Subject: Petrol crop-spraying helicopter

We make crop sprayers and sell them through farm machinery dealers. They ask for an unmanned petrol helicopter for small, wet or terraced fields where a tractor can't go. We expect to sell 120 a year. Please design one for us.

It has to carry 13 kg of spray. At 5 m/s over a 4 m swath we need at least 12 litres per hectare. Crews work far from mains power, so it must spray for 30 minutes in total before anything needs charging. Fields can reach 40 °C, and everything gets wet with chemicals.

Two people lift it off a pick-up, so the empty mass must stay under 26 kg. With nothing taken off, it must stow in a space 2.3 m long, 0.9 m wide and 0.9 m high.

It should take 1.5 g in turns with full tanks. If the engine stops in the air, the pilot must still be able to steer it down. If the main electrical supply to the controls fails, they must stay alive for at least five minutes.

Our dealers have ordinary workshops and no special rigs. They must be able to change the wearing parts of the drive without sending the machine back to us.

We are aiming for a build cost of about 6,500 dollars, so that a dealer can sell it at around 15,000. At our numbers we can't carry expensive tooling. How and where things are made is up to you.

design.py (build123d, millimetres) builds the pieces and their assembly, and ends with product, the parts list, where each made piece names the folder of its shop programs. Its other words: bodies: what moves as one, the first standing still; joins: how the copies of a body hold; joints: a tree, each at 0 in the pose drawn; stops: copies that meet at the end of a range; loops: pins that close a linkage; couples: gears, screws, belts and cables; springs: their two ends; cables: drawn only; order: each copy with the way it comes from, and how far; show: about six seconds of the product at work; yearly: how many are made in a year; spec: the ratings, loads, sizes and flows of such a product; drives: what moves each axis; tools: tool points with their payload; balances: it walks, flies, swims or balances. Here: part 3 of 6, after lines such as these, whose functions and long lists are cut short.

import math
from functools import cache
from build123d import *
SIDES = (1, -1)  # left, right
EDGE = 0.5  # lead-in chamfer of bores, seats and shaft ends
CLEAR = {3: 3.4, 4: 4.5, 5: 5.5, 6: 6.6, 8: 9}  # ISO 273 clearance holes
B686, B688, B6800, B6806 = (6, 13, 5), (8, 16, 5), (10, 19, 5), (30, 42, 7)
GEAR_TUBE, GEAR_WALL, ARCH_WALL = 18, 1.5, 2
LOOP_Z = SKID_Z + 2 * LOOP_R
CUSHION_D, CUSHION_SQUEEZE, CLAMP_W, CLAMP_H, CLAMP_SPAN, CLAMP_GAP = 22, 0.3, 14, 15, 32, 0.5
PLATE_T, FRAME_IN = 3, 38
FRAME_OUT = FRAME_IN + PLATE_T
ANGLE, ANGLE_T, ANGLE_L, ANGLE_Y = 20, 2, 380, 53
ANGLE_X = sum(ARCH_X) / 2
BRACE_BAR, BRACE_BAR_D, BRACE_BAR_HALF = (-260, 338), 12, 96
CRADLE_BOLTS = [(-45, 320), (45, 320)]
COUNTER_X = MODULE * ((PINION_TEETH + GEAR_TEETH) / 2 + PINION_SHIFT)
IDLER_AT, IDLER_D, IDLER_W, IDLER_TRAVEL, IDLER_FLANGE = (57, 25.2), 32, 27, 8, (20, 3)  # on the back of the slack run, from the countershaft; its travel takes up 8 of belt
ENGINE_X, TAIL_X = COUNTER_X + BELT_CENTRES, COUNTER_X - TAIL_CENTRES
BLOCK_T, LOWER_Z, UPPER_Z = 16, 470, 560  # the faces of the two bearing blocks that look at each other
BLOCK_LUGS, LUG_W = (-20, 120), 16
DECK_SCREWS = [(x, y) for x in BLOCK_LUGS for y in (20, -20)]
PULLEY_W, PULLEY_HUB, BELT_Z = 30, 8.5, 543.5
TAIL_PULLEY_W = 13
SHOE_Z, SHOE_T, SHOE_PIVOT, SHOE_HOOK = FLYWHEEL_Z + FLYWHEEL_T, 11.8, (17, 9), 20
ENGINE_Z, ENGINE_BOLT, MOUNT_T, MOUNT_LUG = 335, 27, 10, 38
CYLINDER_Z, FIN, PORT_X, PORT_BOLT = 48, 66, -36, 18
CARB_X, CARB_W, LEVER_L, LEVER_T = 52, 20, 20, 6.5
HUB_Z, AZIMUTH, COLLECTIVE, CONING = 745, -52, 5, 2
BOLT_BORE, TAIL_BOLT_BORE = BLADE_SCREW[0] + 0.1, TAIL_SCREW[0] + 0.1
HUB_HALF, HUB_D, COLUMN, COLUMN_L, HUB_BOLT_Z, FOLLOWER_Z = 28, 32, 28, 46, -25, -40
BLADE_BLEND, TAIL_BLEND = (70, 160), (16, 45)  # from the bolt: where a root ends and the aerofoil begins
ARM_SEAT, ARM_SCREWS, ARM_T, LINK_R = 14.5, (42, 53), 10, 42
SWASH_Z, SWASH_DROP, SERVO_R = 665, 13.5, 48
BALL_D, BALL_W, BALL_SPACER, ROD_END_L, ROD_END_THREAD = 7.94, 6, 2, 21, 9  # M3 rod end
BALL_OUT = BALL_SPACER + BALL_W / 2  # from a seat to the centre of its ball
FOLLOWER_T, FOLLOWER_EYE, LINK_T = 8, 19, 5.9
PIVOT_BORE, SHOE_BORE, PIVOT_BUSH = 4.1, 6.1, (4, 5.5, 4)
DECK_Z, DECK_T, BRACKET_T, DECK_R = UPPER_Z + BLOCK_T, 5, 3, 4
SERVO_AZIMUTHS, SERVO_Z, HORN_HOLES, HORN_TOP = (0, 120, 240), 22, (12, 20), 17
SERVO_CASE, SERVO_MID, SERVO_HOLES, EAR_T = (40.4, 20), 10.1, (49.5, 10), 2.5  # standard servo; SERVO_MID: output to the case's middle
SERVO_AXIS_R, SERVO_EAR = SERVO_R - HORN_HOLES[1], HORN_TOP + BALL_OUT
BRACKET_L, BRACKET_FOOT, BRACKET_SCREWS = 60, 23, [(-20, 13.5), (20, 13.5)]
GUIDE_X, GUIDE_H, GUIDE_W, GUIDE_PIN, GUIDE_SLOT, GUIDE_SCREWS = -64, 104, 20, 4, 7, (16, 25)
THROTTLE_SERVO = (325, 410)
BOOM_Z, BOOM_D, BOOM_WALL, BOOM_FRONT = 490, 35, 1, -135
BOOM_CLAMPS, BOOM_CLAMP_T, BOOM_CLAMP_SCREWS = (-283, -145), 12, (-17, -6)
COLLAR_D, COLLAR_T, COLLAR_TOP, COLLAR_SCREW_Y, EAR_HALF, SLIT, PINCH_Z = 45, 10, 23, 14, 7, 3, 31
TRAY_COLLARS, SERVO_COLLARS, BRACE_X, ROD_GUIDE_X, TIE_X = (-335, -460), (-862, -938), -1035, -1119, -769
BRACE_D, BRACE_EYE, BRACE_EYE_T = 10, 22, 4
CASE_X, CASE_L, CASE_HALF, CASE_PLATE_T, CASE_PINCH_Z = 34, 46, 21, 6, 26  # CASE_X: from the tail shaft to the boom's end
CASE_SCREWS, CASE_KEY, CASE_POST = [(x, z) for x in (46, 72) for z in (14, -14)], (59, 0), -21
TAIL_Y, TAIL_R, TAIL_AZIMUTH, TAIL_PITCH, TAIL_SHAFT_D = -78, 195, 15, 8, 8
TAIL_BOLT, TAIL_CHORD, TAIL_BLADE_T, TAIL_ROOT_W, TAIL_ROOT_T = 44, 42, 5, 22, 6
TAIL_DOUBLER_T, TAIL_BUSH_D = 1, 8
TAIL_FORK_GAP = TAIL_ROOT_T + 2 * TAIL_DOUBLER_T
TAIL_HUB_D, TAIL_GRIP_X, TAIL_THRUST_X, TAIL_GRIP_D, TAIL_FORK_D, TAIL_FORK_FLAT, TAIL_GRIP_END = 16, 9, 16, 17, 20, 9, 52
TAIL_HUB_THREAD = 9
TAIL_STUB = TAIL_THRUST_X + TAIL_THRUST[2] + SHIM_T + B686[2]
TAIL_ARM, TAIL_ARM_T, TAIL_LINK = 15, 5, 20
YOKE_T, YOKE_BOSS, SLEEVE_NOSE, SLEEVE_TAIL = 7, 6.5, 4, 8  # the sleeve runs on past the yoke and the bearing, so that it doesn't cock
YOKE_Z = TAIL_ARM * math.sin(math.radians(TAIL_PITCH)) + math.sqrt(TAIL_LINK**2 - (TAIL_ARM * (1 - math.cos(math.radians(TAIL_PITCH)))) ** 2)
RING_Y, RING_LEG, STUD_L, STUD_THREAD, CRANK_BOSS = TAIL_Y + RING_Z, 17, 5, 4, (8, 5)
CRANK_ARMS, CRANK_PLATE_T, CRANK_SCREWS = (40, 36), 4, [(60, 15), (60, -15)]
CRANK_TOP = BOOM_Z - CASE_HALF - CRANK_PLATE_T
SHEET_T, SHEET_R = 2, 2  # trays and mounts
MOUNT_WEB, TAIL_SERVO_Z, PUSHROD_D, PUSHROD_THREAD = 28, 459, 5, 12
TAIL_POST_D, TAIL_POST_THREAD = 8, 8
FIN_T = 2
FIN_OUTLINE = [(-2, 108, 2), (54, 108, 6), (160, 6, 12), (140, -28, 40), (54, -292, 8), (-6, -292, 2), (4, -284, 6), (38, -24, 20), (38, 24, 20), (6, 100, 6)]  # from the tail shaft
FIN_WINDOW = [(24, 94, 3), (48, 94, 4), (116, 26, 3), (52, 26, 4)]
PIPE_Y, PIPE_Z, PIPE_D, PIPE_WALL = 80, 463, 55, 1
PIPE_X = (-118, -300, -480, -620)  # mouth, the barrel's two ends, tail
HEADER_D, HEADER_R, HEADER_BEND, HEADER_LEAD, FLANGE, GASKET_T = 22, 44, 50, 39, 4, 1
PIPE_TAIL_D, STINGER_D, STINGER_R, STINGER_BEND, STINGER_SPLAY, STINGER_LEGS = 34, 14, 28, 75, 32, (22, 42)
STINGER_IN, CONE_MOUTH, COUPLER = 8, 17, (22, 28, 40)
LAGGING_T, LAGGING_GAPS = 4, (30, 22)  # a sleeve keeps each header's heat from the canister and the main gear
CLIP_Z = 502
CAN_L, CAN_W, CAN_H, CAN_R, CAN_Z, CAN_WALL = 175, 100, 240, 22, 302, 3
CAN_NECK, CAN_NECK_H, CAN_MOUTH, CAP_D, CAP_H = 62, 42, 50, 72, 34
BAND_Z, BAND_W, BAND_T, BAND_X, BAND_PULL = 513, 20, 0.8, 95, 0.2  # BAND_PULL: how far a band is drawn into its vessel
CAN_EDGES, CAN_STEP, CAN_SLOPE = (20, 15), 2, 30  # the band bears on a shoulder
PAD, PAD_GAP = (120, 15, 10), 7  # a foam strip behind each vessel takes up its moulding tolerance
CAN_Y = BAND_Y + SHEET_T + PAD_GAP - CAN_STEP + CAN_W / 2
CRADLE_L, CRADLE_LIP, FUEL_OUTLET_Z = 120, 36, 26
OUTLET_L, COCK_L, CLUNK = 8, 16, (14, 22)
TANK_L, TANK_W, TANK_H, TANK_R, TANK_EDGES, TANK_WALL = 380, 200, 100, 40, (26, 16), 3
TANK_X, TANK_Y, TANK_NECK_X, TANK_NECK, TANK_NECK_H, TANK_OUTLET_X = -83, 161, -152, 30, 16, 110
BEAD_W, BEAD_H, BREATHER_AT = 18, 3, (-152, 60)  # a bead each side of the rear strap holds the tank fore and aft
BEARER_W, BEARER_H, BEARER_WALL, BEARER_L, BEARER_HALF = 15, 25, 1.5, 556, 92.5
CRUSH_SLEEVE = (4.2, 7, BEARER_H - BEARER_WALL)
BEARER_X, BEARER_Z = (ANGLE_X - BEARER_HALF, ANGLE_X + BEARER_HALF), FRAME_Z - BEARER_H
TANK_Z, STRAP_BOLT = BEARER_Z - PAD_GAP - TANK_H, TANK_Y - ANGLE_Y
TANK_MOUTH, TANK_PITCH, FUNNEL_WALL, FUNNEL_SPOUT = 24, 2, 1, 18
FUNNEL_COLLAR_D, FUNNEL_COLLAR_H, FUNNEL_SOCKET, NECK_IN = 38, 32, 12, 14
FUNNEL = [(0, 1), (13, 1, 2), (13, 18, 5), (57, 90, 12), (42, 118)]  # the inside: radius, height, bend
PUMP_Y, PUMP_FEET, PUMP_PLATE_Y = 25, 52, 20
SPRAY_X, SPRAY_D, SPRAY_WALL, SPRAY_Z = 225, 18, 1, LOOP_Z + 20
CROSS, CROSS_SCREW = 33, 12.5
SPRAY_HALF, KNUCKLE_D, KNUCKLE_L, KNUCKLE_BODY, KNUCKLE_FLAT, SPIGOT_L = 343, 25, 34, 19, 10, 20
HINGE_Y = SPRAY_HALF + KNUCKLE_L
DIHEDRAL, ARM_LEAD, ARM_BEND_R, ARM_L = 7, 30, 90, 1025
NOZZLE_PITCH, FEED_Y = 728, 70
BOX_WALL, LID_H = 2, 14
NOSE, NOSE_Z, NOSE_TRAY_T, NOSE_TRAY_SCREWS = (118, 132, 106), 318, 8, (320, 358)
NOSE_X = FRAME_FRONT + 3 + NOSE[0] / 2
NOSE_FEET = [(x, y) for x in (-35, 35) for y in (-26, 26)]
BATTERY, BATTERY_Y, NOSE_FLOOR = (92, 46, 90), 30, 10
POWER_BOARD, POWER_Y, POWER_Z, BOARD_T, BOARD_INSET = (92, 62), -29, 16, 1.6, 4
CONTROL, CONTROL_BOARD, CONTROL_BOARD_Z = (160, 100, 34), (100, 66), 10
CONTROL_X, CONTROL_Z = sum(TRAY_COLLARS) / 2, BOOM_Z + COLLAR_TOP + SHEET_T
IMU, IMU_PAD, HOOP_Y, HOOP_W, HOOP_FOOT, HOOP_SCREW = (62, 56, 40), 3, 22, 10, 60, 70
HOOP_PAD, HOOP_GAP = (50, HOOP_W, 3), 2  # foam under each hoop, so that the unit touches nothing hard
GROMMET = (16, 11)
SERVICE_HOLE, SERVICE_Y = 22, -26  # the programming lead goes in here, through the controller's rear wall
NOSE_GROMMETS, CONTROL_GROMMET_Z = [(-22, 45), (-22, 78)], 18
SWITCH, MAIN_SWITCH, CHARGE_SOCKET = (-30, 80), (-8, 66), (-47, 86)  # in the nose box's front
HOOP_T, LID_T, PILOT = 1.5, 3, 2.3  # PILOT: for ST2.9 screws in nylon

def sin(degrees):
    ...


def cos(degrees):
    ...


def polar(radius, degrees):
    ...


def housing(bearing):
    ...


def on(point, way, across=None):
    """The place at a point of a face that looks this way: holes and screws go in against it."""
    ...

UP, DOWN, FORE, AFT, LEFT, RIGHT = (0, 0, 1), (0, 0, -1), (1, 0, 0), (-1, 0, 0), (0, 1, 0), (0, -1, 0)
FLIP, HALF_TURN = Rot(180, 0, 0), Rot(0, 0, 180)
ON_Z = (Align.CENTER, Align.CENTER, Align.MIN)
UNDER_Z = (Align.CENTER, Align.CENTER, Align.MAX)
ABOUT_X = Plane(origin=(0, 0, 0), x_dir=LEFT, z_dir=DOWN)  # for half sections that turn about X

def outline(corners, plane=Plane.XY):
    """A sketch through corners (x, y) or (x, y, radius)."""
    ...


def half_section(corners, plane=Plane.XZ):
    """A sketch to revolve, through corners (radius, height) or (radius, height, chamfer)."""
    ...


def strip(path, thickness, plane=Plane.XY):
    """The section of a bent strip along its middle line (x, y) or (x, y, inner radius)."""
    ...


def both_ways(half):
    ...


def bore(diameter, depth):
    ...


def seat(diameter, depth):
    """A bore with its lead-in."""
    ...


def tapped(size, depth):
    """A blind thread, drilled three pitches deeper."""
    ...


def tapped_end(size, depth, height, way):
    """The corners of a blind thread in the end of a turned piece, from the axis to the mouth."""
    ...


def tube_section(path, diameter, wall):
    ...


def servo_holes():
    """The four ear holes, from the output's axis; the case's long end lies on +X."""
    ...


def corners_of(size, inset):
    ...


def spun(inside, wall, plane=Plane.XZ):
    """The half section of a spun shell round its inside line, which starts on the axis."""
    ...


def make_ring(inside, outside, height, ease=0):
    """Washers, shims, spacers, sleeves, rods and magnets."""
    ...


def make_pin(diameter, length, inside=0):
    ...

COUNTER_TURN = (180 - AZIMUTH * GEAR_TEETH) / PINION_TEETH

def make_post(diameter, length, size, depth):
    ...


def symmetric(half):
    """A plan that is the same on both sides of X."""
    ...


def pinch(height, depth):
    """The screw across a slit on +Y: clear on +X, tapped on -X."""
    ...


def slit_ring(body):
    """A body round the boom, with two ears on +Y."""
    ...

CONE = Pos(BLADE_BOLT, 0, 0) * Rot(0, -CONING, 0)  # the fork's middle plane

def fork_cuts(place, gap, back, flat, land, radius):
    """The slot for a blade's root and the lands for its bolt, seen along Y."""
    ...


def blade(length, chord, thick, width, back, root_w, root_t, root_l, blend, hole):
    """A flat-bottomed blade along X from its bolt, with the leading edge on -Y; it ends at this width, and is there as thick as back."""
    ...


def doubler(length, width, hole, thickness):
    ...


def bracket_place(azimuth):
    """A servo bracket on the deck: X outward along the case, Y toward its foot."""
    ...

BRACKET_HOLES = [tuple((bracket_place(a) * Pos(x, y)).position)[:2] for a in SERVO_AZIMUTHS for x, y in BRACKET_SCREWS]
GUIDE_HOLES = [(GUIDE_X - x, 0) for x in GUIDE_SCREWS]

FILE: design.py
def make_servo_deck():
    with BuildPart() as deck:
        with BuildSketch():
            Circle(52)
            for azimuth in SERVO_AZIMUTHS:
                with Locations(Rot(0, 0, azimuth) * Pos(SERVO_AXIS_R + SERVO_MID - 4, SERVO_EAR + 6)):
                    RectangleRounded(BRACKET_L + 8, BRACKET_FOOT + 12, 5)
            add(symmetric([(0, 27, 0), (BLOCK_LUGS[1] + LUG_W / 2, 27, 6)]))
            add(outline([(0, -12), (GUIDE_X - 32, -9, 5), (GUIDE_X - 32, 9, 5), (0, 12)]))
            Circle(12, mode=Mode.SUBTRACT)
            SlotCenterPoint((72, -2), (COUNTER_X, -2), 28, mode=Mode.SUBTRACT)
            with Locations(*DECK_SCREWS):
                Circle(CLEAR[4] / 2, mode=Mode.SUBTRACT)
            with Locations(*BRACKET_HOLES, *GUIDE_HOLES):
                Circle(4 / 2, mode=Mode.SUBTRACT)
        extrude(amount=DECK_T)
    return deck.part


BRACKET_PATH = [(BRACKET_T / 2, SERVO_Z + 10), (BRACKET_T / 2, BRACKET_T / 2, DECK_R), (BRACKET_FOOT, BRACKET_T / 2)]
GUIDE_PATH = [(-BRACKET_T / 2, GUIDE_H), (-BRACKET_T / 2, BRACKET_T / 2, DECK_R), (-GUIDE_SCREWS[1] - 6, BRACKET_T / 2)]


def make_servo_bracket():
    with BuildPart() as bracket:
        extrude(strip(BRACKET_PATH, BRACKET_T, Plane.YZ), amount=BRACKET_L / 2, both=True)
        with Locations((0, 0, SERVO_Z + 2)):
            Box(SERVO_CASE[0] + 0.5, 10, SERVO_CASE[1] + 4.5, mode=Mode.SUBTRACT)
        with Locations(*[on((x - SERVO_MID, 0, SERVO_Z + z), RIGHT) for x, z in servo_holes()]):
            bore(3, BRACKET_T)
        with Locations(*[(x, y, BRACKET_T) for x, y in BRACKET_SCREWS]):
            bore(CLEAR[4], BRACKET_T)
    return bracket.part


def make_swash_guide():
    pin = SWASH_Z - SWASH_DROP - DECK_Z - DECK_T
    with BuildPart() as guide:
        extrude(strip(GUIDE_PATH, BRACKET_T, Plane.XZ), amount=GUIDE_W / 2, both=True)
        fillet(guide.edges().filter_by(Axis.X).group_by(Axis.Z)[-1], 4)
        with BuildSketch(Plane.YZ):
            SlotCenterPoint((0, GUIDE_H), (0, pin - 26), GUIDE_SLOT)
        extrude(amount=-BRACKET_T, mode=Mode.SUBTRACT)
        with Locations(*[(-x, 0, BRACKET_T) for x in GUIDE_SCREWS]):
            bore(CLEAR[4], BRACKET_T)
    return guide.part


def make_guide_bush():
    """A bobbin that runs in the guide's fork and slides on the swashplate's pin."""
    half = [(GUIDE_PIN / 2 + 0.05, 4), (5, 4, 0.3), (5, 2.8), (GUIDE_SLOT / 2 - 0.1, 2.8)]
    with BuildPart() as bush:
        revolve(half_section(half + [(r, -z, *edge) for r, z, *edge in half[::-1]]), Axis.Z)
    return bush.part


# ---------------------------------------------------------------- tail

BOOM_L = BOOM_FRONT - TAIL_X - CASE_X


def make_tail_boom():
    """From its tail end along X."""
    with BuildPart() as boom:
        with BuildSketch(Plane.YZ):
            Circle(BOOM_D / 2)
            Circle(BOOM_D / 2 - BOOM_WALL, mode=Mode.SUBTRACT)
        extrude(amount=BOOM_L)
        with Locations((CASE_KEY[0] - CASE_X, 0, 0)):
            Cylinder(3.1 / 2, BOOM_D + 2, rotation=(90, 0, 0), mode=Mode.SUBTRACT)
    return boom.part


def make_boom_collar():
    with BuildPart() as collar:
        extrude(slit_ring(outline([(-COLLAR_D / 2, 0), (3 - COLLAR_D / 2, -COLLAR_TOP, 2), (COLLAR_D / 2 - 3, -COLLAR_TOP, 2), (COLLAR_D / 2, 0)])), amount=COLLAR_T / 2, both=True)
        pinch(PINCH_Z, 0)
        with Locations(*[on((side * COLLAR_SCREW_Y, -COLLAR_TOP, 0), RIGHT) for side in SIDES]):
            tapped(3, 7.5)
    return collar.part


BRACE_ENDS = [Vector(BRACE_X, EAR_HALF + BRACE_EYE_T / 2, BOOM_Z - PINCH_Z), Vector(BRACE_BAR[0], BRACE_BAR_HALF + BRACE_EYE_T / 2, BRACE_BAR[1])]  # on the left
BRACE_SPAN = (BRACE_ENDS[1] - BRACE_ENDS[0]).length
BRACE_SPLAY = math.degrees(math.asin((BRACE_ENDS[1] - BRACE_ENDS[0]).Y / BRACE_SPAN))


def make_brace():
    return make_ring(BRACE_D - 2, BRACE_D, BRACE_SPAN - 2 * BRACE_EYE)


def make_brace_eye_blank():
    with BuildPart() as eye:
        revolve(half_section([(0, -6), (BRACE_D / 2, -6, 2), (BRACE_D / 2, BRACE_EYE), (BRACE_D / 2 - 1.04, BRACE_EYE), (BRACE_D / 2 - 1.04, BRACE_EYE + 16, EDGE), (0, BRACE_EYE + 16)], ABOUT_X), Axis.X)
    return eye.part


def make_brace_eye():
    """Its flats lean by the braces' splay."""
    lean = Rot(0, 0, -BRACE_SPLAY)
    with BuildPart() as eye:
        add(make_brace_eye_blank())
        for side in SIDES:
            extrude(outline([(-8, side * BRACE_EYE_T / 2), (9, side * BRACE_EYE_T / 2, 3.5), (15, side * 8), (-8, side * 8)], Plane(lean)), amount=BRACE_D, both=True, mode=Mode.SUBTRACT)
        with Locations(lean):
            Cylinder(4.2 / 2, BRACE_D, rotation=(90, 0, 0), mode=Mode.SUBTRACT)
    return eye.part


def make_tail_case():
    """About the tail shaft; it is keyed to the boom by the middle screw of each side."""
    middle = CASE_X + CASE_L / 2
    with BuildPart() as case:
        with Locations((middle, 0, 0)):
            Box(CASE_L, 2 * CASE_HALF, 2 * CASE_HALF)
            Box(CASE_L, 2 * EAR_HALF, CASE_PINCH_Z + 5, align=ON_Z)
            Box(CASE_L, SLIT, BOOM_D, align=ON_Z, mode=Mode.SUBTRACT)
        with Locations(on((CASE_X + CASE_L, 0, 0), FORE)):
            seat(BOOM_D, CASE_L)
        with Locations(on((middle, -EAR_HALF, CASE_PINCH_Z), RIGHT)):
            bore(CLEAR[4], EAR_HALF)
            bore(4, 2 * EAR_HALF)
        for side in SIDES:
            with Locations(*[on((x, side * CASE_HALF, z), (0, side, 0)) for x, z in CASE_SCREWS]):
                tapped(3, 6.8)
            with Locations(on((CASE_KEY[0], side * CASE_HALF, 0), (0, side, 0))):
                bore(3, 5)
        with Locations(*[on((x, y, -CASE_HALF), DOWN) for x, y in CRANK_SCREWS]):
            tapped(3, 7)
    return case.part


def make_tail_plate():
    """Its inner face lies on z = 0."""
    front = CASE_X + CASE_L
    with BuildPart() as plate:
        with BuildSketch():
            add(outline([(CASE_POST - 7, 10, 6), (CASE_POST - 7, -10, 6), (CASE_X, -CASE_HALF, 20), (front, -CASE_HALF, 3), (front, CASE_HALF, 3), (CASE_X, CASE_HALF, 20)]))
            with Locations(*CASE_SCREWS, CASE_KEY, (CASE_POST, 0)):
                Circle(CLEAR[3] / 2, mode=Mode.SUBTRACT)
            with Locations((27, 0)):
                Circle(10, mode=Mode.SUBTRACT)
        extrude(amount=-CASE_PLATE_T)
        seat(housing(B688), B688[2])
        bore(13, CASE_PLATE_T)
    return plate.part


def make_tail_post():
    return make_post(TAIL_POST_D, 2 * CASE_HALF, 3, TAIL_POST_THREAD)


def make_fin():
    with BuildPart() as fin:
        with BuildSketch():
            add(outline(FIN_OUTLINE))
            add(outline(FIN_WINDOW), mode=Mode.SUBTRACT)
            with Locations(*CASE_SCREWS, CASE_KEY):
                Circle(CLEAR[3] / 2, mode=Mode.SUBTRACT)
        extrude(amount=FIN_T)
    return fin.part


TAIL_PIN_Y = TAIL_PULLEY_W / 2 + PULLEY_HUB / 2


def make_tail_shaft():
    """From the hub's middle toward the case."""
    end = CASE_HALF + B688[2] - TAIL_Y
    with BuildPart() as shaft:
        revolve(half_section([(0, -TAIL_HUB_D / 2), (TAIL_SHAFT_D / 2, -TAIL_HUB_D / 2, EDGE), (TAIL_SHAFT_D / 2, end, EDGE), (0, end)]), Axis.Z)
        with Locations((0, 0, 0), (0, 0, TAIL_PIN_Y - TAIL_Y)):
            Cylinder(3 / 2, 10, rotation=(90, 0, 0), mode=Mode.SUBTRACT)
    return shaft.part


def make_tail_hub():
    half = [*tapped_end(3, TAIL_HUB_THREAD, TAIL_STUB, 1), (B686[0] / 2, TAIL_STUB, 0.3), (B686[0] / 2, TAIL_GRIP_X), (4, TAIL_GRIP_X), (4, TAIL_GRIP_X - 1), (TAIL_HUB_D / 2, TAIL_GRIP_X - 1, 1)]
    with BuildPart() as hub:
        revolve(half_section(half + [(r, -x, *edge) for r, x, *edge in half[::-1]], ABOUT_X), Axis.X)
        Hole(TAIL_SHAFT_D / 2)
        Cylinder(3 / 2, 20, rotation=(90, 0, 0), mode=Mode.SUBTRACT)
    return hub.part


def make_tail_grip_blank():
    body, fork, race, arm = TAIL_GRIP_D / 2, TAIL_FORK_D / 2, housing(B686) / 2, TAIL_GRIP_X + TAIL_ARM_T
    with BuildPart() as grip:
        revolve(half_section([(race, TAIL_GRIP_X, 0.3), (TAIL_ARM + 4, TAIL_GRIP_X), (TAIL_ARM + 4, arm), (fork, arm), (fork, TAIL_GRIP_END - 4), (body - 0.5, TAIL_GRIP_END), (race + 0.1, TAIL_GRIP_END, 0.3), (race + 0.1, TAIL_STUB + 1), (race, TAIL_STUB), (race, TAIL_THRUST_X), (4.6, TAIL_THRUST_X), (4.6, TAIL_GRIP_X + B686[2]), (race, TAIL_GRIP_X + B686[2])], ABOUT_X), Axis.X)
    return grip.part


def make_tail_grip():
    with BuildPart() as grip:
        add(make_tail_grip_blank())
        with BuildSketch(Plane.YZ.offset(TAIL_GRIP_X)):
            Circle(TAIL_ARM + 6)
            Circle(TAIL_FORK_D / 2, mode=Mode.SUBTRACT)
            add(outline([(-TAIL_ARM - 3.6, 3, 2.9), (-TAIL_ARM - 3.6, -3, 2.9), (-4, -9), (-4, 9)]), mode=Mode.SUBTRACT)
        extrude(amount=TAIL_ARM_T, mode=Mode.SUBTRACT)
        with Locations(on((TAIL_GRIP_X + TAIL_ARM_T, -TAIL_ARM, 0), FORE)):
            bore(3, TAIL_ARM_T)
        fork_cuts(Pos(TAIL_BOLT, 0, 0), TAIL_FORK_GAP, 14, TAIL_FORK_FLAT, 7.5, 2.8)
        with Locations((TAIL_BOLT, 0, 0)):
            Hole(TAIL_BOLT_BORE / 2)
    return grip.part


def make_tail_blade():
    return blade(TAIL_R - TAIL_BOLT, TAIL_CHORD, TAIL_BLADE_T, TAIL_CHORD, 1, TAIL_ROOT_W, TAIL_ROOT_T, *TAIL_BLEND, TAIL_BUSH_D)


def make_tail_doubler():
    return doubler(26, TAIL_ROOT_W - 2, TAIL_BUSH_D, TAIL_DOUBLER_T)


def make_tail_bush():
    return make_pin(TAIL_BUSH_D - 0.06, TAIL_FORK_GAP - 0.2, TAIL_BOLT_BORE)


SLEEVE_L = SLEEVE_NOSE + YOKE_T + YOKE_BOSS + B6800[2]

def make_slider_sleeve():
    with BuildPart() as sleeve:
        revolve(half_section([(TAIL_SHAFT_D / 2 + 0.025, 0), (B6800[0] / 2 + 0.005, 0, 0.3), (B6800[0] / 2 + 0.005, SLEEVE_L), (6.2, SLEEVE_L), (6.2, SLEEVE_L + SLEEVE_TAIL), (TAIL_SHAFT_D / 2 + 0.025, SLEEVE_L + SLEEVE_TAIL, 0.3)]), Axis.Z)
    return sleeve.part


def make_slider_yoke():
    face = TAIL_GRIP_X + TAIL_ARM_T
    half = [(8, 8, 5), (face, 5 - TAIL_ARM, 4), (face, -TAIL_ARM - 4, 1), (face - 7, -TAIL_ARM - 4, 2), (3, -8.5, 4)]
    with BuildPart() as yoke:
        extrude(outline([(side * x, side * y, r) for side in SIDES for x, y, r in half]), amount=YOKE_T / 2, both=True)
        Cylinder(6.2, YOKE_T / 2 + YOKE_BOSS, align=ON_Z)
        with Locations((0, 0, YOKE_T / 2 + YOKE_BOSS)):
            seat(B6800[0] - 0.02, YOKE_T + YOKE_BOSS)
        with Locations(*[on((side * face, -side * TAIL_ARM, 0), (side, 0, 0)) for side in SIDES]):
            bore(3, 10)
    return yoke.part


def make_tail_link():
    with BuildPart() as link:
        with BuildSketch():
            SlotCenterPoint((TAIL_LINK / 2, 0), (0, 0), 8)
            with Locations((0, 0), (TAIL_LINK, 0)):
                Circle(PIVOT_BORE / 2, mode=Mode.SUBTRACT)
        extrude(amount=LINK_T)
    return link.part


def make_pitch_ring():
    """Its leg hangs along -Y."""
    top = B6800[2] / 2
    with BuildPart() as ring:
        with BuildSketch(Plane.XY.offset(top)):
            Circle(12)
            add(outline([(-4, -RING_LEG, 1), (4, -RING_LEG, 1), (10.5, -5.5), (-10.5, -5.5)]))
        extrude(amount=-B6800[2] - 1.5)
        with Locations((0, 0, top)):
            seat(housing(B6800), B6800[2])
            bore(16.5, 8)
        with Locations(on((0, -RING_LEG, 0), RIGHT)):
            tapped(3, STUD_THREAD + 1)
    return ring.part


def make_bellcrank():
    with BuildPart() as crank:
        with BuildSketch():
            add(outline([(-CRANK_ARMS[0] - 4.5, 4.5, 4.4), (-CRANK_ARMS[0] - 4.5, -4.5, 4.4), (4.5, -4.5, 4.5), (4.5, CRANK_ARMS[1] + 4.5, 4.4), (-4.5, CRANK_ARMS[1] + 4.5, 4.4), (-4.5, 4.5, 8)]))
            for place, hole in (((0, 0), PIVOT_BUSH[1]), ((0, CRANK_ARMS[1]), 3)):
                with Locations(place):
                    Circle(hole / 2, mode=Mode.SUBTRACT)
        extrude(amount=LINK_T)
        with Locations((-CRANK_ARMS[0], 0, LINK_T)):  # the socket rises to the ball, close to the shaft
            Cylinder(CRANK_BOSS[0] / 2, CRANK_BOSS[1], align=ON_Z)
            Hole(5.1 / 2)
    return crank.part


def make_bellcrank_plate():
    with BuildPart() as plate:
        with BuildSketch():
            add(outline([(CRANK_ARMS[0] - 6, RING_Y - 6, 5), (CRANK_ARMS[0] + 7, RING_Y - 6, 5), (68, -CASE_HALF, 10), (68, CASE_HALF, 4), (52, CASE_HALF, 4), (CRANK_ARMS[0] - 6, -CASE_HALF, 10)]))
            with Locations(*CRANK_SCREWS):
                Circle(CLEAR[3] / 2, mode=Mode.SUBTRACT)
            with Locations((CRANK_ARMS[0], RING_Y)):
                Circle(3 / 2, mode=Mode.SUBTRACT)
        extrude(amount=CRANK_PLATE_T)
    return plate.part


SERVO_MOUNT_X = sum(SERVO_COLLARS) / 2
PUSHROD_ENDS = [Vector(SERVO_MOUNT_X - SERVO_MID, -MOUNT_WEB - SERVO_EAR, TAIL_SERVO_Z + HORN_HOLES[0]), Vector(TAIL_X + CRANK_ARMS[0], RING_Y + CRANK_ARMS[1], CRANK_TOP - 0.05 - LINK_T - BALL_OUT)]
PUSHROD_L = (PUSHROD_ENDS[1] - PUSHROD_ENDS[0]).length - 2 * ROD_END_L


def make_pushrod():
    return make_post(PUSHROD_D, PUSHROD_L, 3, PUSHROD_THREAD)


def make_rod_guide():
    """Drawn in Y and height, about the boom."""
    eye = PUSHROD_ENDS[0] + (PUSHROD_ENDS[1] - PUSHROD_ENDS[0]) * ((ROD_GUIDE_X - PUSHROD_ENDS[0].X) / (PUSHROD_ENDS[1] - PUSHROD_ENDS[0]).X)
    eye = (round(eye.Y), round(eye.Z - BOOM_Z))
    with BuildPart() as guide:
        with BuildSketch() as plan:
            Circle(BOOM_D / 2 + 5)
            SlotCenterPoint((eye[0] / 2, eye[1] / 2), eye, 17)
            fillet([v for v in plan.vertices() if abs(math.hypot(v.X, v.Y) - BOOM_D / 2 - 5) < 0.01], 5)
            Circle(BOOM_D / 2 + 0.05, mode=Mode.SUBTRACT)
            with Locations(eye):
                Circle(10 / 2, mode=Mode.SUBTRACT)
                Rectangle(12, PUSHROD_D + 2, align=(Align.MAX, Align.CENTER), mode=Mode.SUBTRACT)
        extrude(amount=6, both=True)
    return guide.part


MOUNT_PATH = [(24, SHEET_T / 2), (SHEET_T / 2 - MOUNT_WEB, SHEET_T / 2, SHEET_R), (SHEET_T / 2 - MOUNT_WEB, TAIL_SERVO_Z - BOOM_Z - COLLAR_TOP - 9.5)]


def make_servo_mount():
    """It lies on two collars, and carries the antenna and the tail servo."""
    servo = TAIL_SERVO_Z - BOOM_Z - COLLAR_TOP
    with BuildPart() as mount:
        extrude(strip(MOUNT_PATH, SHEET_T, Plane.YZ), amount=46, both=True)
        for side in SIDES:
            extrude(outline([(side * 46, -12), (side * 50, -12), (side * 50, servo - 12), (side * 30, servo - 12), (side * 30, servo + 8)], Plane.XZ), amount=40, mode=Mode.SUBTRACT)
        with Locations((0, -MOUNT_WEB, servo)):
            Box(SERVO_CASE[0] + 0.5, 10, SERVO_CASE[1] + 0.5, mode=Mode.SUBTRACT)
        with Locations(*[on((x - SERVO_MID, -MOUNT_WEB, servo + z), RIGHT) for x, z in servo_holes()]):
            bore(CLEAR[3], SHEET_T)
        with Locations(*[(x - SERVO_MOUNT_X, side * COLLAR_SCREW_Y, SHEET_T) for x in SERVO_COLLARS for side in SIDES]):
            bore(CLEAR[3], SHEET_T)
    return mount.part


# ---------------------------------------------------------------- exhaust

HEADER_RISE = (PIPE_Z - ENGINE_Z - CYLINDER_Z - 2 * HEADER_R * (1 - cos(HEADER_BEND))) / sin(HEADER_BEND)
HEADER_RUN = ENGINE_X + PORT_X - GASKET_T - PIPE_X[0] - HEADER_LEAD - 2 * HEADER_R * sin(HEADER_BEND) - HEADER_RISE * cos(HEADER_BEND)


def bent_tube(diameter, wall, legs, bends, radius):
    """A tube that starts along X and bends in the XZ plane."""
    with BuildPart() as tube:
        with BuildLine(Plane.XZ) as path:
            line = Line((0, 0), (legs[0], 0))
            for leg, bend in zip(legs[1:], bends):
                arc = JernArc(line @ 1, line % 1, radius, bend)
                line = Line(arc @ 1, arc @ 1 + (arc % 1) * leg)
        sweep(tube_section(path.wire(), diameter, wall), path.wire())
    return tube.part


def make_header():
    return bent_tube(HEADER_D, PIPE_WALL, (HEADER_LEAD, HEADER_RISE, HEADER_RUN), (HEADER_BEND, -HEADER_BEND), HEADER_R)


def make_header_sleeve():
    legs = HEADER_LEAD - LAGGING_GAPS[0], HEADER_RISE, HEADER_RUN - LAGGING_GAPS[1]
    return bent_tube(HEADER_D + 2 * LAGGING_T, LAGGING_T, legs, (HEADER_BEND, -HEADER_BEND), HEADER_R)


def port_plate(mouth, thickness):
    with BuildPart() as flange:
        with BuildSketch():
            RectangleRounded(2 * PORT_BOLT + 14, 32, 12)
            Circle(mouth / 2, mode=Mode.SUBTRACT)
            with Locations((PORT_BOLT, 0), (-PORT_BOLT, 0)):
                Circle(CLEAR[5] / 2, mode=Mode.SUBTRACT)
        extrude(amount=thickness)
    return flange.part


def make_header_flange():
    return port_plate(HEADER_D + 0.2, FLANGE)


def make_port_gasket():
    return port_plate(HEADER_D - 2, GASKET_T + 0.2)


FRONT_CONE = [(0, PIPE_WALL), (HEADER_D / 2 - PIPE_WALL, PIPE_WALL, 1), (HEADER_D / 2 - PIPE_WALL, 22, 20), (PIPE_D / 2 - PIPE_WALL, PIPE_X[0] - PIPE_X[1] - 8, 20), (PIPE_D / 2 - PIPE_WALL, PIPE_X[0] - PIPE_X[1])]
REAR_CONE = [(0, PIPE_WALL), (PIPE_TAIL_D / 2 - PIPE_WALL, PIPE_WALL, 4), (PIPE_D / 2 - PIPE_WALL, PIPE_X[2] - PIPE_X[3] - 8, 20), (PIPE_D / 2 - PIPE_WALL, PIPE_X[2] - PIPE_X[3])]


def shell(inside, wall, hole):
    with BuildPart() as part:
        revolve(spun(inside, wall), Axis.Z)
        Hole(hole / 2, 3 * wall)
    return part.part


def make_front_cone():
    return shell(FRONT_CONE, PIPE_WALL, CONE_MOUTH)


def make_rear_cone():
    return shell(REAR_CONE, PIPE_WALL, STINGER_D + 0.1)


def make_pipe_barrel():
    return make_ring(PIPE_D - 2 * PIPE_WALL, PIPE_D, PIPE_X[1] - PIPE_X[2])


def make_tail_pipe():
    return bent_tube(STINGER_D, PIPE_WALL, STINGER_LEGS, (STINGER_BEND,), STINGER_R)


# ---------------------------------------------------------------- fuel and spray

def vessel(size, corner, edges, inset):
    """A rounded tank, or the room inside it."""
    with BuildPart() as body:
        with BuildSketch(Plane.XY.offset(inset)):
            RectangleRounded(size[0] - 2 * inset, size[1] - 2 * inset, corner - inset)
        extrude(amount=size[2] - 2 * inset)
        fillet(body.edges().group_by(Axis.Z)[0], edges[0] - inset)
        fillet(body.edges().group_by(Axis.Z)[-1], edges[1] - inset)
    return body.part


TANK = ((TANK_L, TANK_W, TANK_H), TANK_R, TANK_EDGES)


def canister_form(inset):
    """The canister with the shoulder under its band, or the room inside it."""
    rise = CAN_STEP / math.tan(math.radians(CAN_SLOPE))
    shoulder = BAND_Z - CAN_Z - BAND_W / 2 - rise - 1 - inset * math.tan(math.radians(CAN_SLOPE / 2))
    with BuildPart() as form:
        for z, step in ((shoulder, 0), (shoulder + rise, CAN_STEP)):
            with BuildSketch(Plane.XY.offset(z)):
                RectangleRounded(CAN_L - 2 * (inset + step), CAN_W - 2 * (inset + step), CAN_R - inset - step)
        loft(ruled=True)
        ends = form.faces().sort_by(Axis.Z)
        extrude(ends[0], amount=shoulder - inset)
        extrude(ends[-1], amount=CAN_H - inset - shoulder - rise)
        for z, radius in ((inset, CAN_EDGES[0] - inset), (shoulder, 6 - inset), (shoulder + rise, 3 + inset), (CAN_H - inset, CAN_EDGES[1] - inset)):
            fillet([edge for edge in form.edges() if abs((edge @ 0).Z - z) < 0.01 and abs((edge @ 1).Z - z) < 0.01], radius)
    return form.part


def make_canister():
    with BuildPart() as can:
        add(canister_form(0))
        add(canister_form(CAN_WALL), mode=Mode.SUBTRACT)
        with Locations((0, 0, CAN_H)):
            bore(CAN_MOUTH, 2 * CAN_WALL)
        with Locations(on((CAN_L / 2, 0, FUEL_OUTLET_Z), FORE)):
            bore(5, 2 * CAN_WALL)
    return can.part


def tank_form(inset):
    """The tank with its two beads, or the room inside it."""
    def section(x, out):
        return outline(both_ways([(TANK_W / 2 + out, -out, TANK_EDGES[0] + out), (TANK_W / 2 + out, TANK_H + out, TANK_EDGES[1] + out)]), Plane.YZ.offset(x))

    half = BEAD_W / 2 - inset * math.tan(math.radians(22.5))
    beads = [BEARER_X[0] - TANK_X + side * (BAND_W + BEAD_W + 3) / 2 for side in SIDES]
    with BuildPart() as form:
        add(vessel(*TANK, inset))
        for x in beads:
            loft([section(x + along, out - inset) for along, out in both_ways([(half + 1, -1), (half - BEAD_H, BEAD_H)])], ruled=True)
        for along, radius in ((half - BEAD_H, 6 - inset), (half, 3 + inset)):
            fillet([edge for edge in form.edges() for x in beads for side in SIDES if all(abs((edge @ end).X - x - side * along) < 0.01 for end in (0, 1))], radius)
    return form.part


def make_spray_tank():
    with BuildPart() as tank:
        add(tank_form(0))
        add(tank_form(TANK_WALL), mode=Mode.SUBTRACT)
        with Locations((TANK_NECK_X, 0, TANK_H)):
            bore(TANK_MOUTH, 2 * TANK_WALL)
        with Locations(on((TANK_OUTLET_X, 0, 0), DOWN), Pos(*BREATHER_AT, TANK_H)):
            bore(10, 2 * TANK_WALL)
    return tank.part


CRADLE_OUT = CAN_Y + CAN_W / 2 - FRAME_OUT + PLATE_T / 2
CRADLE_PATH = [(PLATE_T / 2, 28), (PLATE_T / 2, -PLATE_T / 2, DECK_R), (CRADLE_OUT, -PLATE_T / 2, DECK_R), (CRADLE_OUT, CRADLE_LIP)]
BAND_OUT = BAND_T / 2 - BAND_PULL  # from a vessel's face to the middle of its band
BAND_HALF, BAND_DEPTH = CAN_L / 2 - CAN_STEP + BAND_OUT, PAD_GAP + CAN_W - 2 * CAN_STEP + BAND_OUT
BAND_PATH = both_ways([(BAND_X + 7, BAND_T / 2), (BAND_HALF, BAND_T / 2, 1), (BAND_HALF, BAND_DEPTH, CAN_R - CAN_STEP - BAND_PULL)])
STRAP_PATH = both_ways([(STRAP_BOLT + 7, -BAND_T / 2), (TANK_W / 2 + BAND_OUT, -BAND_T / 2, 1), (TANK_W / 2 + BAND_OUT, -PAD_GAP - TANK_H - BAND_OUT, TANK_EDGES[0] - BAND_PULL)])


def make_cradle():
    """From the side plate outward, under the canister's foot."""
    with BuildPart() as cradle:
        extrude(strip(CRADLE_PATH, PLATE_T, Plane.YZ), amount=CRADLE_L / 2, both=True)
        for side in SIDES:
            extrude(outline([(side * CRADLE_L / 2, 100), (side * CRADLE_L, 100), (side * CRADLE_L, CRADLE_OUT + 5), (side * 36, CRADLE_OUT + 5), (side * 36, CRADLE_OUT - 16)]), amount=50, both=True, mode=Mode.SUBTRACT)
        with BuildSketch():
            add(outline([(-32, 22, 8), (32, 22, 8), (32, 100, 20), (18, 152, 8), (-18, 152, 8), (-32, 100, 20)]))
        extrude(amount=-PLATE_T, mode=Mode.SUBTRACT)
        with Locations(*[on((x, PLATE_T, z - CAN_Z), LEFT) for x, z in CRADLE_BOLTS]):
            bore(CLEAR[4], PLATE_T)
    return cradle.part


def make_band_strip():
    with BuildPart() as back:
        with BuildSketch():
            RectangleRounded(2 * BAND_X + 14, BAND_W, 3)
            with Locations((BAND_X, 0), (-BAND_X, 0)):
                Circle(CLEAR[4] / 2, mode=Mode.SUBTRACT)
        extrude(amount=SHEET_T)
    return back.part


def make_canister_band():
    """From the band strip outward."""
    with BuildPart() as band:
        extrude(strip(BAND_PATH, BAND_T), amount=BAND_W / 2, both=True)
        with Locations(*[on((side * BAND_X, BAND_T, 0), LEFT) for side in SIDES]):
            bore(CLEAR[4], BAND_T)
        with Locations(*[on((30 * k - 45, BAND_DEPTH + BAND_T / 2, 0), LEFT) for k in range(4)]):
            bore(11, BAND_T)
    return band.part


BEARER_HOLES = [side * y for side in SIDES for y in (PUMP_PLATE_Y, ANGLE_Y, TANK_Y + STRAP_BOLT)]


def make_bearer():
    with BuildPart() as bearer:
        with BuildSketch(Plane.XZ):
            Rectangle(BEARER_W, BEARER_H)
            Rectangle(BEARER_W - 2 * BEARER_WALL, BEARER_H - 2 * BEARER_WALL, mode=Mode.SUBTRACT)
        extrude(amount=BEARER_L / 2, both=True)
        with Locations(*[on((0, y, -BEARER_H / 2), DOWN) for y in BEARER_HOLES]):
            bore(CLEAR[4], BEARER_H)
            bore(CRUSH_SLEEVE[1] + 0.1, BEARER_WALL)
    return bearer.part


def make_tank_strap():
    """It hangs from z = 0, round the tank."""
    with BuildPart() as strap:
        extrude(strip(STRAP_PATH, BAND_T, Plane.YZ), amount=BAND_W / 2, both=True)
        with Locations(*[(0, side * STRAP_BOLT) for side in SIDES]):
            bore(CLEAR[4], 3)
    return strap.part


def make_funnel():
    return shell(FUNNEL, FUNNEL_WALL, FUNNEL_SPOUT)


def make_funnel_collar():
    """It stands on the tank's neck at z = 0."""
    top, neck = FUNNEL_COLLAR_H - NECK_IN, TANK_NECK / 2
    with BuildPart() as collar:
        revolve(half_section([(10, 0), (neck + 0.3, 0), (neck + 0.3, -4), (neck, -4), (neck, -NECK_IN), (FUNNEL_COLLAR_D / 2, -NECK_IN, 1), (FUNNEL_COLLAR_D / 2, top, 1), (14.05, top, EDGE), (14.05, top - FUNNEL_SOCKET), (10, top - FUNNEL_SOCKET)]), Axis.Z)
    return collar.part


def make_pump_plate():
    with BuildPart() as plate:
        with BuildSketch():
            RectangleRounded(2 * BEARER_HALF + BEARER_W, 80, 6)
            RectangleRounded(130, 22, 8, mode=Mode.SUBTRACT)
            with Locations(*corners_of((2 * BEARER_HALF, 2 * PUMP_PLATE_Y), 0), *corners_of((2 * PUMP_FEET, 2 * PUMP_Y), 0)):
                Circle(CLEAR[4] / 2, mode=Mode.SUBTRACT)
        extrude(amount=-SHEET_T)
    return plate.part


CROSS_HOLES, CROSS_CAP = corners_of((2 * CROSS_SCREW,) * 2, 0), 12.5


def make_cross_cap():
    """The tube runs along X."""
    with BuildPart() as cap:
        with BuildSketch(Plane.YZ):
            add(outline([(-CROSS / 2, CLAMP_GAP), (CROSS / 2, CLAMP_GAP), (CROSS / 2, CROSS_CAP), (-CROSS / 2, CROSS_CAP)]))
            Circle(SPRAY_D / 2, mode=Mode.SUBTRACT)
        extrude(amount=CROSS / 2, both=True)
        with Locations(*CROSS_HOLES):
            Hole(CLEAR[4] / 2)
    return cap.part


def make_cross_block():
    """The skid runs under it along X, the spray tube over it along Y."""
    rise = SPRAY_Z - LOOP_Z
    with BuildPart() as block:
        with Locations((0, 0, rise / 2)):
            Box(CROSS, CROSS, rise - 2 * CLAMP_GAP)
        Cylinder(GEAR_TUBE / 2, CROSS, rotation=(0, 90, 0), mode=Mode.SUBTRACT)
        with Locations((0, 0, rise)):
            Cylinder(SPRAY_D / 2, CROSS, rotation=(90, 0, 0), mode=Mode.SUBTRACT)
        with Locations(*CROSS_HOLES):
            Hole(4 / 2)
    return block.part


def make_centre_tube():
    with BuildPart() as tube:
        with BuildSketch(Plane.XZ):
            Circle(SPRAY_D / 2)
            Circle(SPRAY_D / 2 - SPRAY_WALL, mode=Mode.SUBTRACT)
        extrude(amount=SPRAY_HALF, both=True)
        bore(4, SPRAY_D)
        with Locations(*[on((0, side * FEED_Y, 0), AFT) for side in SIDES]):
            bore(4, SPRAY_D)
    return tube.part


ARM_Y = HINGE_Y + KNUCKLE_L
ARM_KNEE = Pos(ARM_LEAD + ARM_BEND_R * sin(DIHEDRAL), 0, ARM_BEND_R * (1 - cos(DIHEDRAL))) * Rot(0, -DIHEDRAL, 0)
ARM_NOZZLES = [(k * NOZZLE_PITCH - ARM_Y - ARM_KNEE.position.X) / cos(DIHEDRAL) for k in (1, 2)]  # from the knee


def make_spray_arm():
    with BuildPart() as arm:
        add(bent_tube(SPRAY_D, SPRAY_WALL, (ARM_LEAD, ARM_L), (DIHEDRAL,), ARM_BEND_R))
        with Locations(*[ARM_KNEE * Pos(x, 0, 0) for x in ARM_NOZZLES]):
            bore(4, SPRAY_D)
    return arm.part


def make_knuckle_blank():
    """About its hinge; the spigot for the tube lies on +X."""
    body, spigot, end = KNUCKLE_D / 2, SPRAY_D / 2 - SPRAY_WALL - 0.04, KNUCKLE_L + SPIGOT_L
    with BuildPart() as knuckle:
        revolve(half_section([(0, KNUCKLE_BODY - KNUCKLE_L), (body, KNUCKLE_BODY - KNUCKLE_L), (body, KNUCKLE_L, 1), (spigot, KNUCKLE_L), (spigot, end, EDGE), (3, end), (3, KNUCKLE_PORT), (0, KNUCKLE_PORT)], ABOUT_X), Axis.X)
    return knuckle.part


KNUCKLE_FACE = KNUCKLE_L - KNUCKLE_BODY
KNUCKLE_PORT = KNUCKLE_L - KNUCKLE_BODY / 2


def knuckle(cheek, heel):
    """A half-lap hinge: the cheek lies above or below z = 0; a heel on one side stops it when spread."""
    body = KNUCKLE_D / 2
    with BuildPart() as part:
        add(make_knuckle_blank())
        Box(4 * KNUCKLE_L, 2 * KNUCKLE_D, 2 * KNUCKLE_FLAT, mode=Mode.INTERSECT)
        with Locations((0, 0, -cheek * body)):
            Box(2 * KNUCKLE_FACE, 2 * KNUCKLE_D, KNUCKLE_D, mode=Mode.SUBTRACT)
        with BuildSketch():
            Rectangle(KNUCKLE_D, 2 * KNUCKLE_D, align=(Align.MAX, Align.CENTER))
            Circle(body + 0.2, mode=Mode.SUBTRACT)
            if heel:
                add(outline([(0, 0), polar(body + 0.2, 180 + 24 * heel), (-KNUCKLE_FACE, 2 * heel), (-KNUCKLE_D, 2 * heel), (-KNUCKLE_D, heel * KNUCKLE_D), (0, heel * KNUCKLE_D)]), mode=Mode.SUBTRACT)
        extrude(amount=body, both=True, mode=Mode.SUBTRACT)
        Hole(6.1 / 2)
        with Locations((KNUCKLE_PORT, 0, KNUCKLE_FLAT)):
            tapped(10, 8)  # M10 x 1 for a hose tail
    return part.part


def make_inner_knuckle():
    return knuckle(-1, 0)


def make_left_knuckle():
    return knuckle(1, -1)


def make_right_knuckle():
    return knuckle(1, 1)


def make_tip_plug():
    with BuildPart() as plug:
        revolve(half_section([(0, -8), (SPRAY_D / 2 - SPRAY_WALL - 0.04, -8, EDGE), (SPRAY_D / 2 - SPRAY_WALL - 0.04, 0), (10.5, 0, EDGE), (10.5, 8, 2), (0, 8)]), Axis.Z)
    return plug.part


# ---------------------------------------------------------------- boxes and boards

def open_box(size, corner):
    """A box with a screw post in each corner."""
    with BuildPart() as box:
        with BuildSketch():
            RectangleRounded(size[0], size[1], corner)
        extrude(amount=size[2])
        with BuildSketch(Plane.XY.offset(BOX_WALL)):
            RectangleRounded(size[0] - 2 * BOX_WALL, size[1] - 2 * BOX_WALL, corner - BOX_WALL)
            with Locations(*corners_of(size, 4)):
                RectangleRounded(14, 14, 4, mode=Mode.SUBTRACT)
        extrude(amount=size[2], mode=Mode.SUBTRACT)
        with Locations(*[(x, y, size[2]) for x, y in corners_of(size, LID_SCREW)]):
            bore(PILOT, 9)
    return box.part


LID_SCREW = 7
POWER_HOLES = [(x, y + POWER_Y) for x, y in corners_of(POWER_BOARD, BOARD_INSET)]
CONTROL_FEET = [(x - CONTROL_X, side * COLLAR_SCREW_Y) for x in TRAY_COLLARS for side in SIDES]
HOOP_SCREWS = corners_of((2 * HOOP_SCREW, 2 * HOOP_Y), 0)
SERVICE_AT = on((-CONTROL[0] / 2, SERVICE_Y, CONTROL_GROMMET_Z), AFT)


def board_posts(holes, height):
    with Locations(*holes):
        Cylinder(3.5, height, align=ON_Z)
    with Locations(*[(x, y, height) for x, y in holes]):
        bore(PILOT, 8.4)


def make_nose_box():
    with BuildPart() as box:
        add(open_box(NOSE, 10))
        with BuildSketch():  # the battery's well
            with Locations((0, BATTERY_Y)):
                RectangleRounded(BATTERY[0] + 4, BATTERY[1] + 4, 5)
                RectangleRounded(BATTERY[0] + 0.6, BATTERY[1] + 0.6, 3.3, mode=Mode.SUBTRACT)
        extrude(amount=40)
        with Locations(*[(x, BATTERY_Y) for x, y in NOSE_FEET if y > 0]):
            Box(2, BATTERY[1] + 2, NOSE_FLOOR, align=ON_Z)
        with Locations(*NOSE_FEET):
            Cylinder(3.5, NOSE_FLOOR, align=ON_Z)
        with Locations(*[on((x, y, 0), DOWN) for x, y in NOSE_FEET]):
            bore(PILOT, NOSE_FLOOR - 1)
        board_posts(POWER_HOLES, POWER_Z)
        with Locations(*[on((-NOSE[0] / 2, y, z), AFT) for y, z in NOSE_GROMMETS]):
            bore(GROMMET[0], BOX_WALL)
        for place, bush in ((SWITCH, 6), (MAIN_SWITCH, 12), (CHARGE_SOCKET, 8)):
            with Locations(on((NOSE[0] / 2, *place), FORE)):
                bore(bush + 0.2, BOX_WALL)
    return box.part


def make_nose_lid():
    """It lies on the box's rim at z = 0."""
    with BuildPart() as lid:
        with BuildSketch(Plane.XY.offset(LID_T)):
            RectangleRounded(NOSE[0] + 5, NOSE[1] + 5, 12.5)
        extrude(amount=-LID_H)
        fillet(lid.edges().group_by(Axis.Z)[-1], 4)
        with BuildSketch():
            RectangleRounded(NOSE[0] + 1, NOSE[1] + 1, 10.5)
        extrude(amount=-LID_H, mode=Mode.SUBTRACT)
        with Locations(*corners_of(NOSE, LID_SCREW)):
            Hole(CLEAR[3] / 2)
    return lid.part


TRAY_PATH = both_ways([(CONTROL[1] / 2 - SHEET_T / 2, CLIP_Z - CONTROL_Z - 7), (CONTROL[1] / 2 - SHEET_T / 2, -SHEET_T / 2, SHEET_R)])
HOOP_PATH = both_ways([(HOOP_SCREW + 6, HOOP_T / 2), (HOOP_FOOT, HOOP_T / 2, 2), (IMU[0] / 2 + 3, IMU_PAD + IMU[2] + HOOP_GAP + HOOP_T / 2, 2)])


def make_controller_tray():
    with BuildPart() as tray:
        extrude(strip(TRAY_PATH, SHEET_T, Plane.YZ), amount=CONTROL[0] / 2 - 6, both=True)
        with BuildSketch():
            RectangleRounded(96, 64, 10)
            with Locations(*CONTROL_FEET):
                Circle(CLEAR[3] / 2)
        extrude(amount=-SHEET_T, mode=Mode.SUBTRACT)
        with Locations(*[(x - CONTROL_X, 0, CLIP_Z - CONTROL_Z) for x in TRAY_COLLARS]):
            Cylinder(CLEAR[4] / 2, 2 * CONTROL[1], rotation=(90, 0, 0), mode=Mode.SUBTRACT)
    return tray.part


def make_controller_box():
    with BuildPart() as box:
        add(open_box(CONTROL, 10))
        board_posts(corners_of(CONTROL_BOARD, BOARD_INSET), CONTROL_BOARD_Z)
        with Locations(*[(x, y, BOX_WALL) for x, y in CONTROL_FEET]):
            bore(CLEAR[3], BOX_WALL)
        with Locations(*[on((side * CONTROL[0] / 2, 0, CONTROL_GROMMET_Z), (side, 0, 0)) for side in SIDES]):
            bore(GROMMET[0], BOX_WALL)
        with Locations(SERVICE_AT):
            bore(SERVICE_HOLE, BOX_WALL)
    return box.part


def make_controller_lid():
    with BuildPart() as lid:
        with BuildSketch():
            RectangleRounded(CONTROL[0], CONTROL[1], 10)
        extrude(amount=LID_T)
        fillet(lid.edges().group_by(Axis.Z)[-1], 1.5)
        with Locations(*HOOP_SCREWS):
            Cylinder(3.5, 6, align=UNDER_Z)
            Hole(PILOT / 2)
        with Locations(*corners_of(CONTROL, LID_SCREW)):
            Hole(CLEAR[3] / 2)
    return lid.part


def make_hoop():
    """It holds the inertial unit between its pads."""
    with BuildPart() as hoop:
        extrude(strip(HOOP_PATH, HOOP_T, Plane.XZ), amount=HOOP_W / 2, both=True)
        with Locations(*[(side * HOOP_SCREW, 0, HOOP_T) for side in SIDES]):
            bore(CLEAR[3], HOOP_T)
    return hoop.part


def board(size):
    with BuildPart() as part:
        with BuildSketch():
            RectangleRounded(*size, 2)
            with Locations(*corners_of(size, BOARD_INSET)):
                Circle(3.2 / 2, mode=Mode.SUBTRACT)
        extrude(amount=BOARD_T)
    return part.part


def make_power_board():
    return board(POWER_BOARD)


def make_controller_board():
    return board(CONTROL_BOARD)


# ---------------------------------------------------------------- where everything stands

TWO = (0, 1)
ROTOR = Rot(0, 0, AZIMUTH)  # it turns clockwise seen from above
HALVES = [ROTOR * Rot(0, 0, 180 * k) for k in TWO]
GRIPS = [half * Pos(0, 0, HUB_Z) * Rot(-COLLECTIVE, 0, 0) for half in HALVES]
ROOTS = [grip * CONE for grip in GRIPS]
COUNTER = Pos(COUNTER_X, 0, 0) * Rot(0, 0, COUNTER_TURN)
IDLER = Pos(COUNTER_X + IDLER_AT[0], IDLER_AT[1], BELT_Z - IDLER_W / 2)
MAST_COLLARS = [Pos(0, 0, LOWER_Z), Pos(0, 0, UPPER_Z) * FLIP]
CRANK = Pos(ENGINE_X, 0, 0)
SHOES = [CRANK * Rot(0, 0, 180 * k) * Pos(0, 0, SHOE_Z) for k in TWO]
SWASH_LOW = SWASH_Z - SWASH_DROP
GUIDE_BUSH = on((GUIDE_X - BRACKET_T / 2, 0, SWASH_LOW), AFT)
CASE = Pos(TAIL_X, 0, BOOM_Z)
TAIL = on((TAIL_X, TAIL_Y, BOOM_Z), LEFT, (-sin(TAIL_AZIMUTH), 0, cos(TAIL_AZIMUTH)))  # Z is the way of the thrust
TAIL_HALVES = [TAIL * Rot(0, 0, 180 * k) for k in TWO]
TAIL_GRIPS = [half * Rot(-TAIL_PITCH, 0, 0) for half in TAIL_HALVES]
TAIL_PINS = [[place * on((TAIL_GRIP_X + TAIL_ARM_T, -TAIL_ARM, z), FORE) for place, z in ((half, YOKE_Z), (grip, 0))] for half, grip in zip(TAIL_HALVES, TAIL_GRIPS)]
BELLCRANK = Pos(TAIL_X + CRANK_ARMS[0], RING_Y, CRANK_TOP - 0.05 - LINK_T)
SERVOS = [bracket_place(a) * on((-SERVO_MID, 0, SERVO_Z), RIGHT, FORE) for a in SERVO_AZIMUTHS]
SERVOS += [on((SERVO_MOUNT_X - SERVO_MID, -MOUNT_WEB, TAIL_SERVO_Z), RIGHT, FORE), on((THROTTLE_SERVO[0], FRAME_OUT + EAR_T, THROTTLE_SERVO[1]), RIGHT, UP)]
HORNS = [servo * Rot(0, 0, turn) for servo, turn in zip(SERVOS, (0, 0, 0, 90, 0))]
LEVER = on((ENGINE_X + CARB_X, CARB_W / 2, ENGINE_Z + CYLINDER_Z), LEFT, UP)
ELBOWS = [half * on((LINK_R, 0, HUB_Z + FOLLOWER_Z), RIGHT, FORE) for half in HALVES]
HINGES = [on((SPRAY_X, side * HINGE_Y, SPRAY_Z), UP, (0, side, 0)) for side in SIDES]
ARMS = [hinge * Pos(KNUCKLE_L, 0, 0) for hinge in HINGES]
PORTS = [on((ENGINE_X + PORT_X - GASKET_T, side * PIPE_Y, ENGINE_Z + CYLINDER_Z), AFT, UP) for side in SIDES]
CANISTERS = [Pos(0, side * CAN_Y, CAN_Z) for side in SIDES]
OUTLETS = [can * on((CAN_L / 2, 0, FUEL_OUTLET_Z), FORE, UP) for can in CANISTERS]
COCKS = [outlet * on((6, 0, OUTLET_L + COCK_L / 2), FORE, UP) for outlet in OUTLETS]
CLUNKS = [can * on((-30, 0, CAN_WALL + CLUNK[0] / 2), FORE) for can in CANISTERS]
TANKS = [Pos(TANK_X, side * TANK_Y, TANK_Z) for side in SIDES]
NECKS = [tank * Pos(TANK_NECK_X, 0, TANK_H + TANK_NECK_H) for tank in TANKS]
PUMPS = [on((ANGLE_X, side * PUMP_Y, BEARER_Z - SHEET_T), DOWN, FORE) for side in SIDES]
NOSE_AT, CONTROL_AT = Pos(NOSE_X, 0, NOSE_Z), Pos(CONTROL_X, 0, CONTROL_Z)
CONTROL_TOP = CONTROL_AT * Pos(0, 0, CONTROL[2] + LID_T)

COLLARS = [on((x, 0, BOOM_Z), FORE, RIGHT) for x in (*TRAY_COLLARS, *SERVO_COLLARS, BRACE_X)]
BOOM_CLAMP_AT = [on((x, 0, BOOM_Z), FORE, LEFT) for x in BOOM_CLAMPS]
BRACES = [[Vector(p.X, side * p.Y, p.Z) for p in BRACE_ENDS] for side in SIDES]


def at(place, x=0, y=0, z=0):
    return tuple((place * Pos(x, y, z)).position)


def way(place, local=UP):
    return tuple(Vector(at(place, *local)) - place.position)


def out_of(y, points, sides=SIDES, inward=False):
    """Places on the two faces at this distance from the middle."""
    return [on((x, side * y, z), (0, -side if inward else side, 0), FORE) for side in sides for x, z in points]


def mirrored(x, y, z):
    """A place on the left, and the same turned round on the right."""
    return [Pos(x, y, z), Pos(x, -y, z) * HALF_TURN]
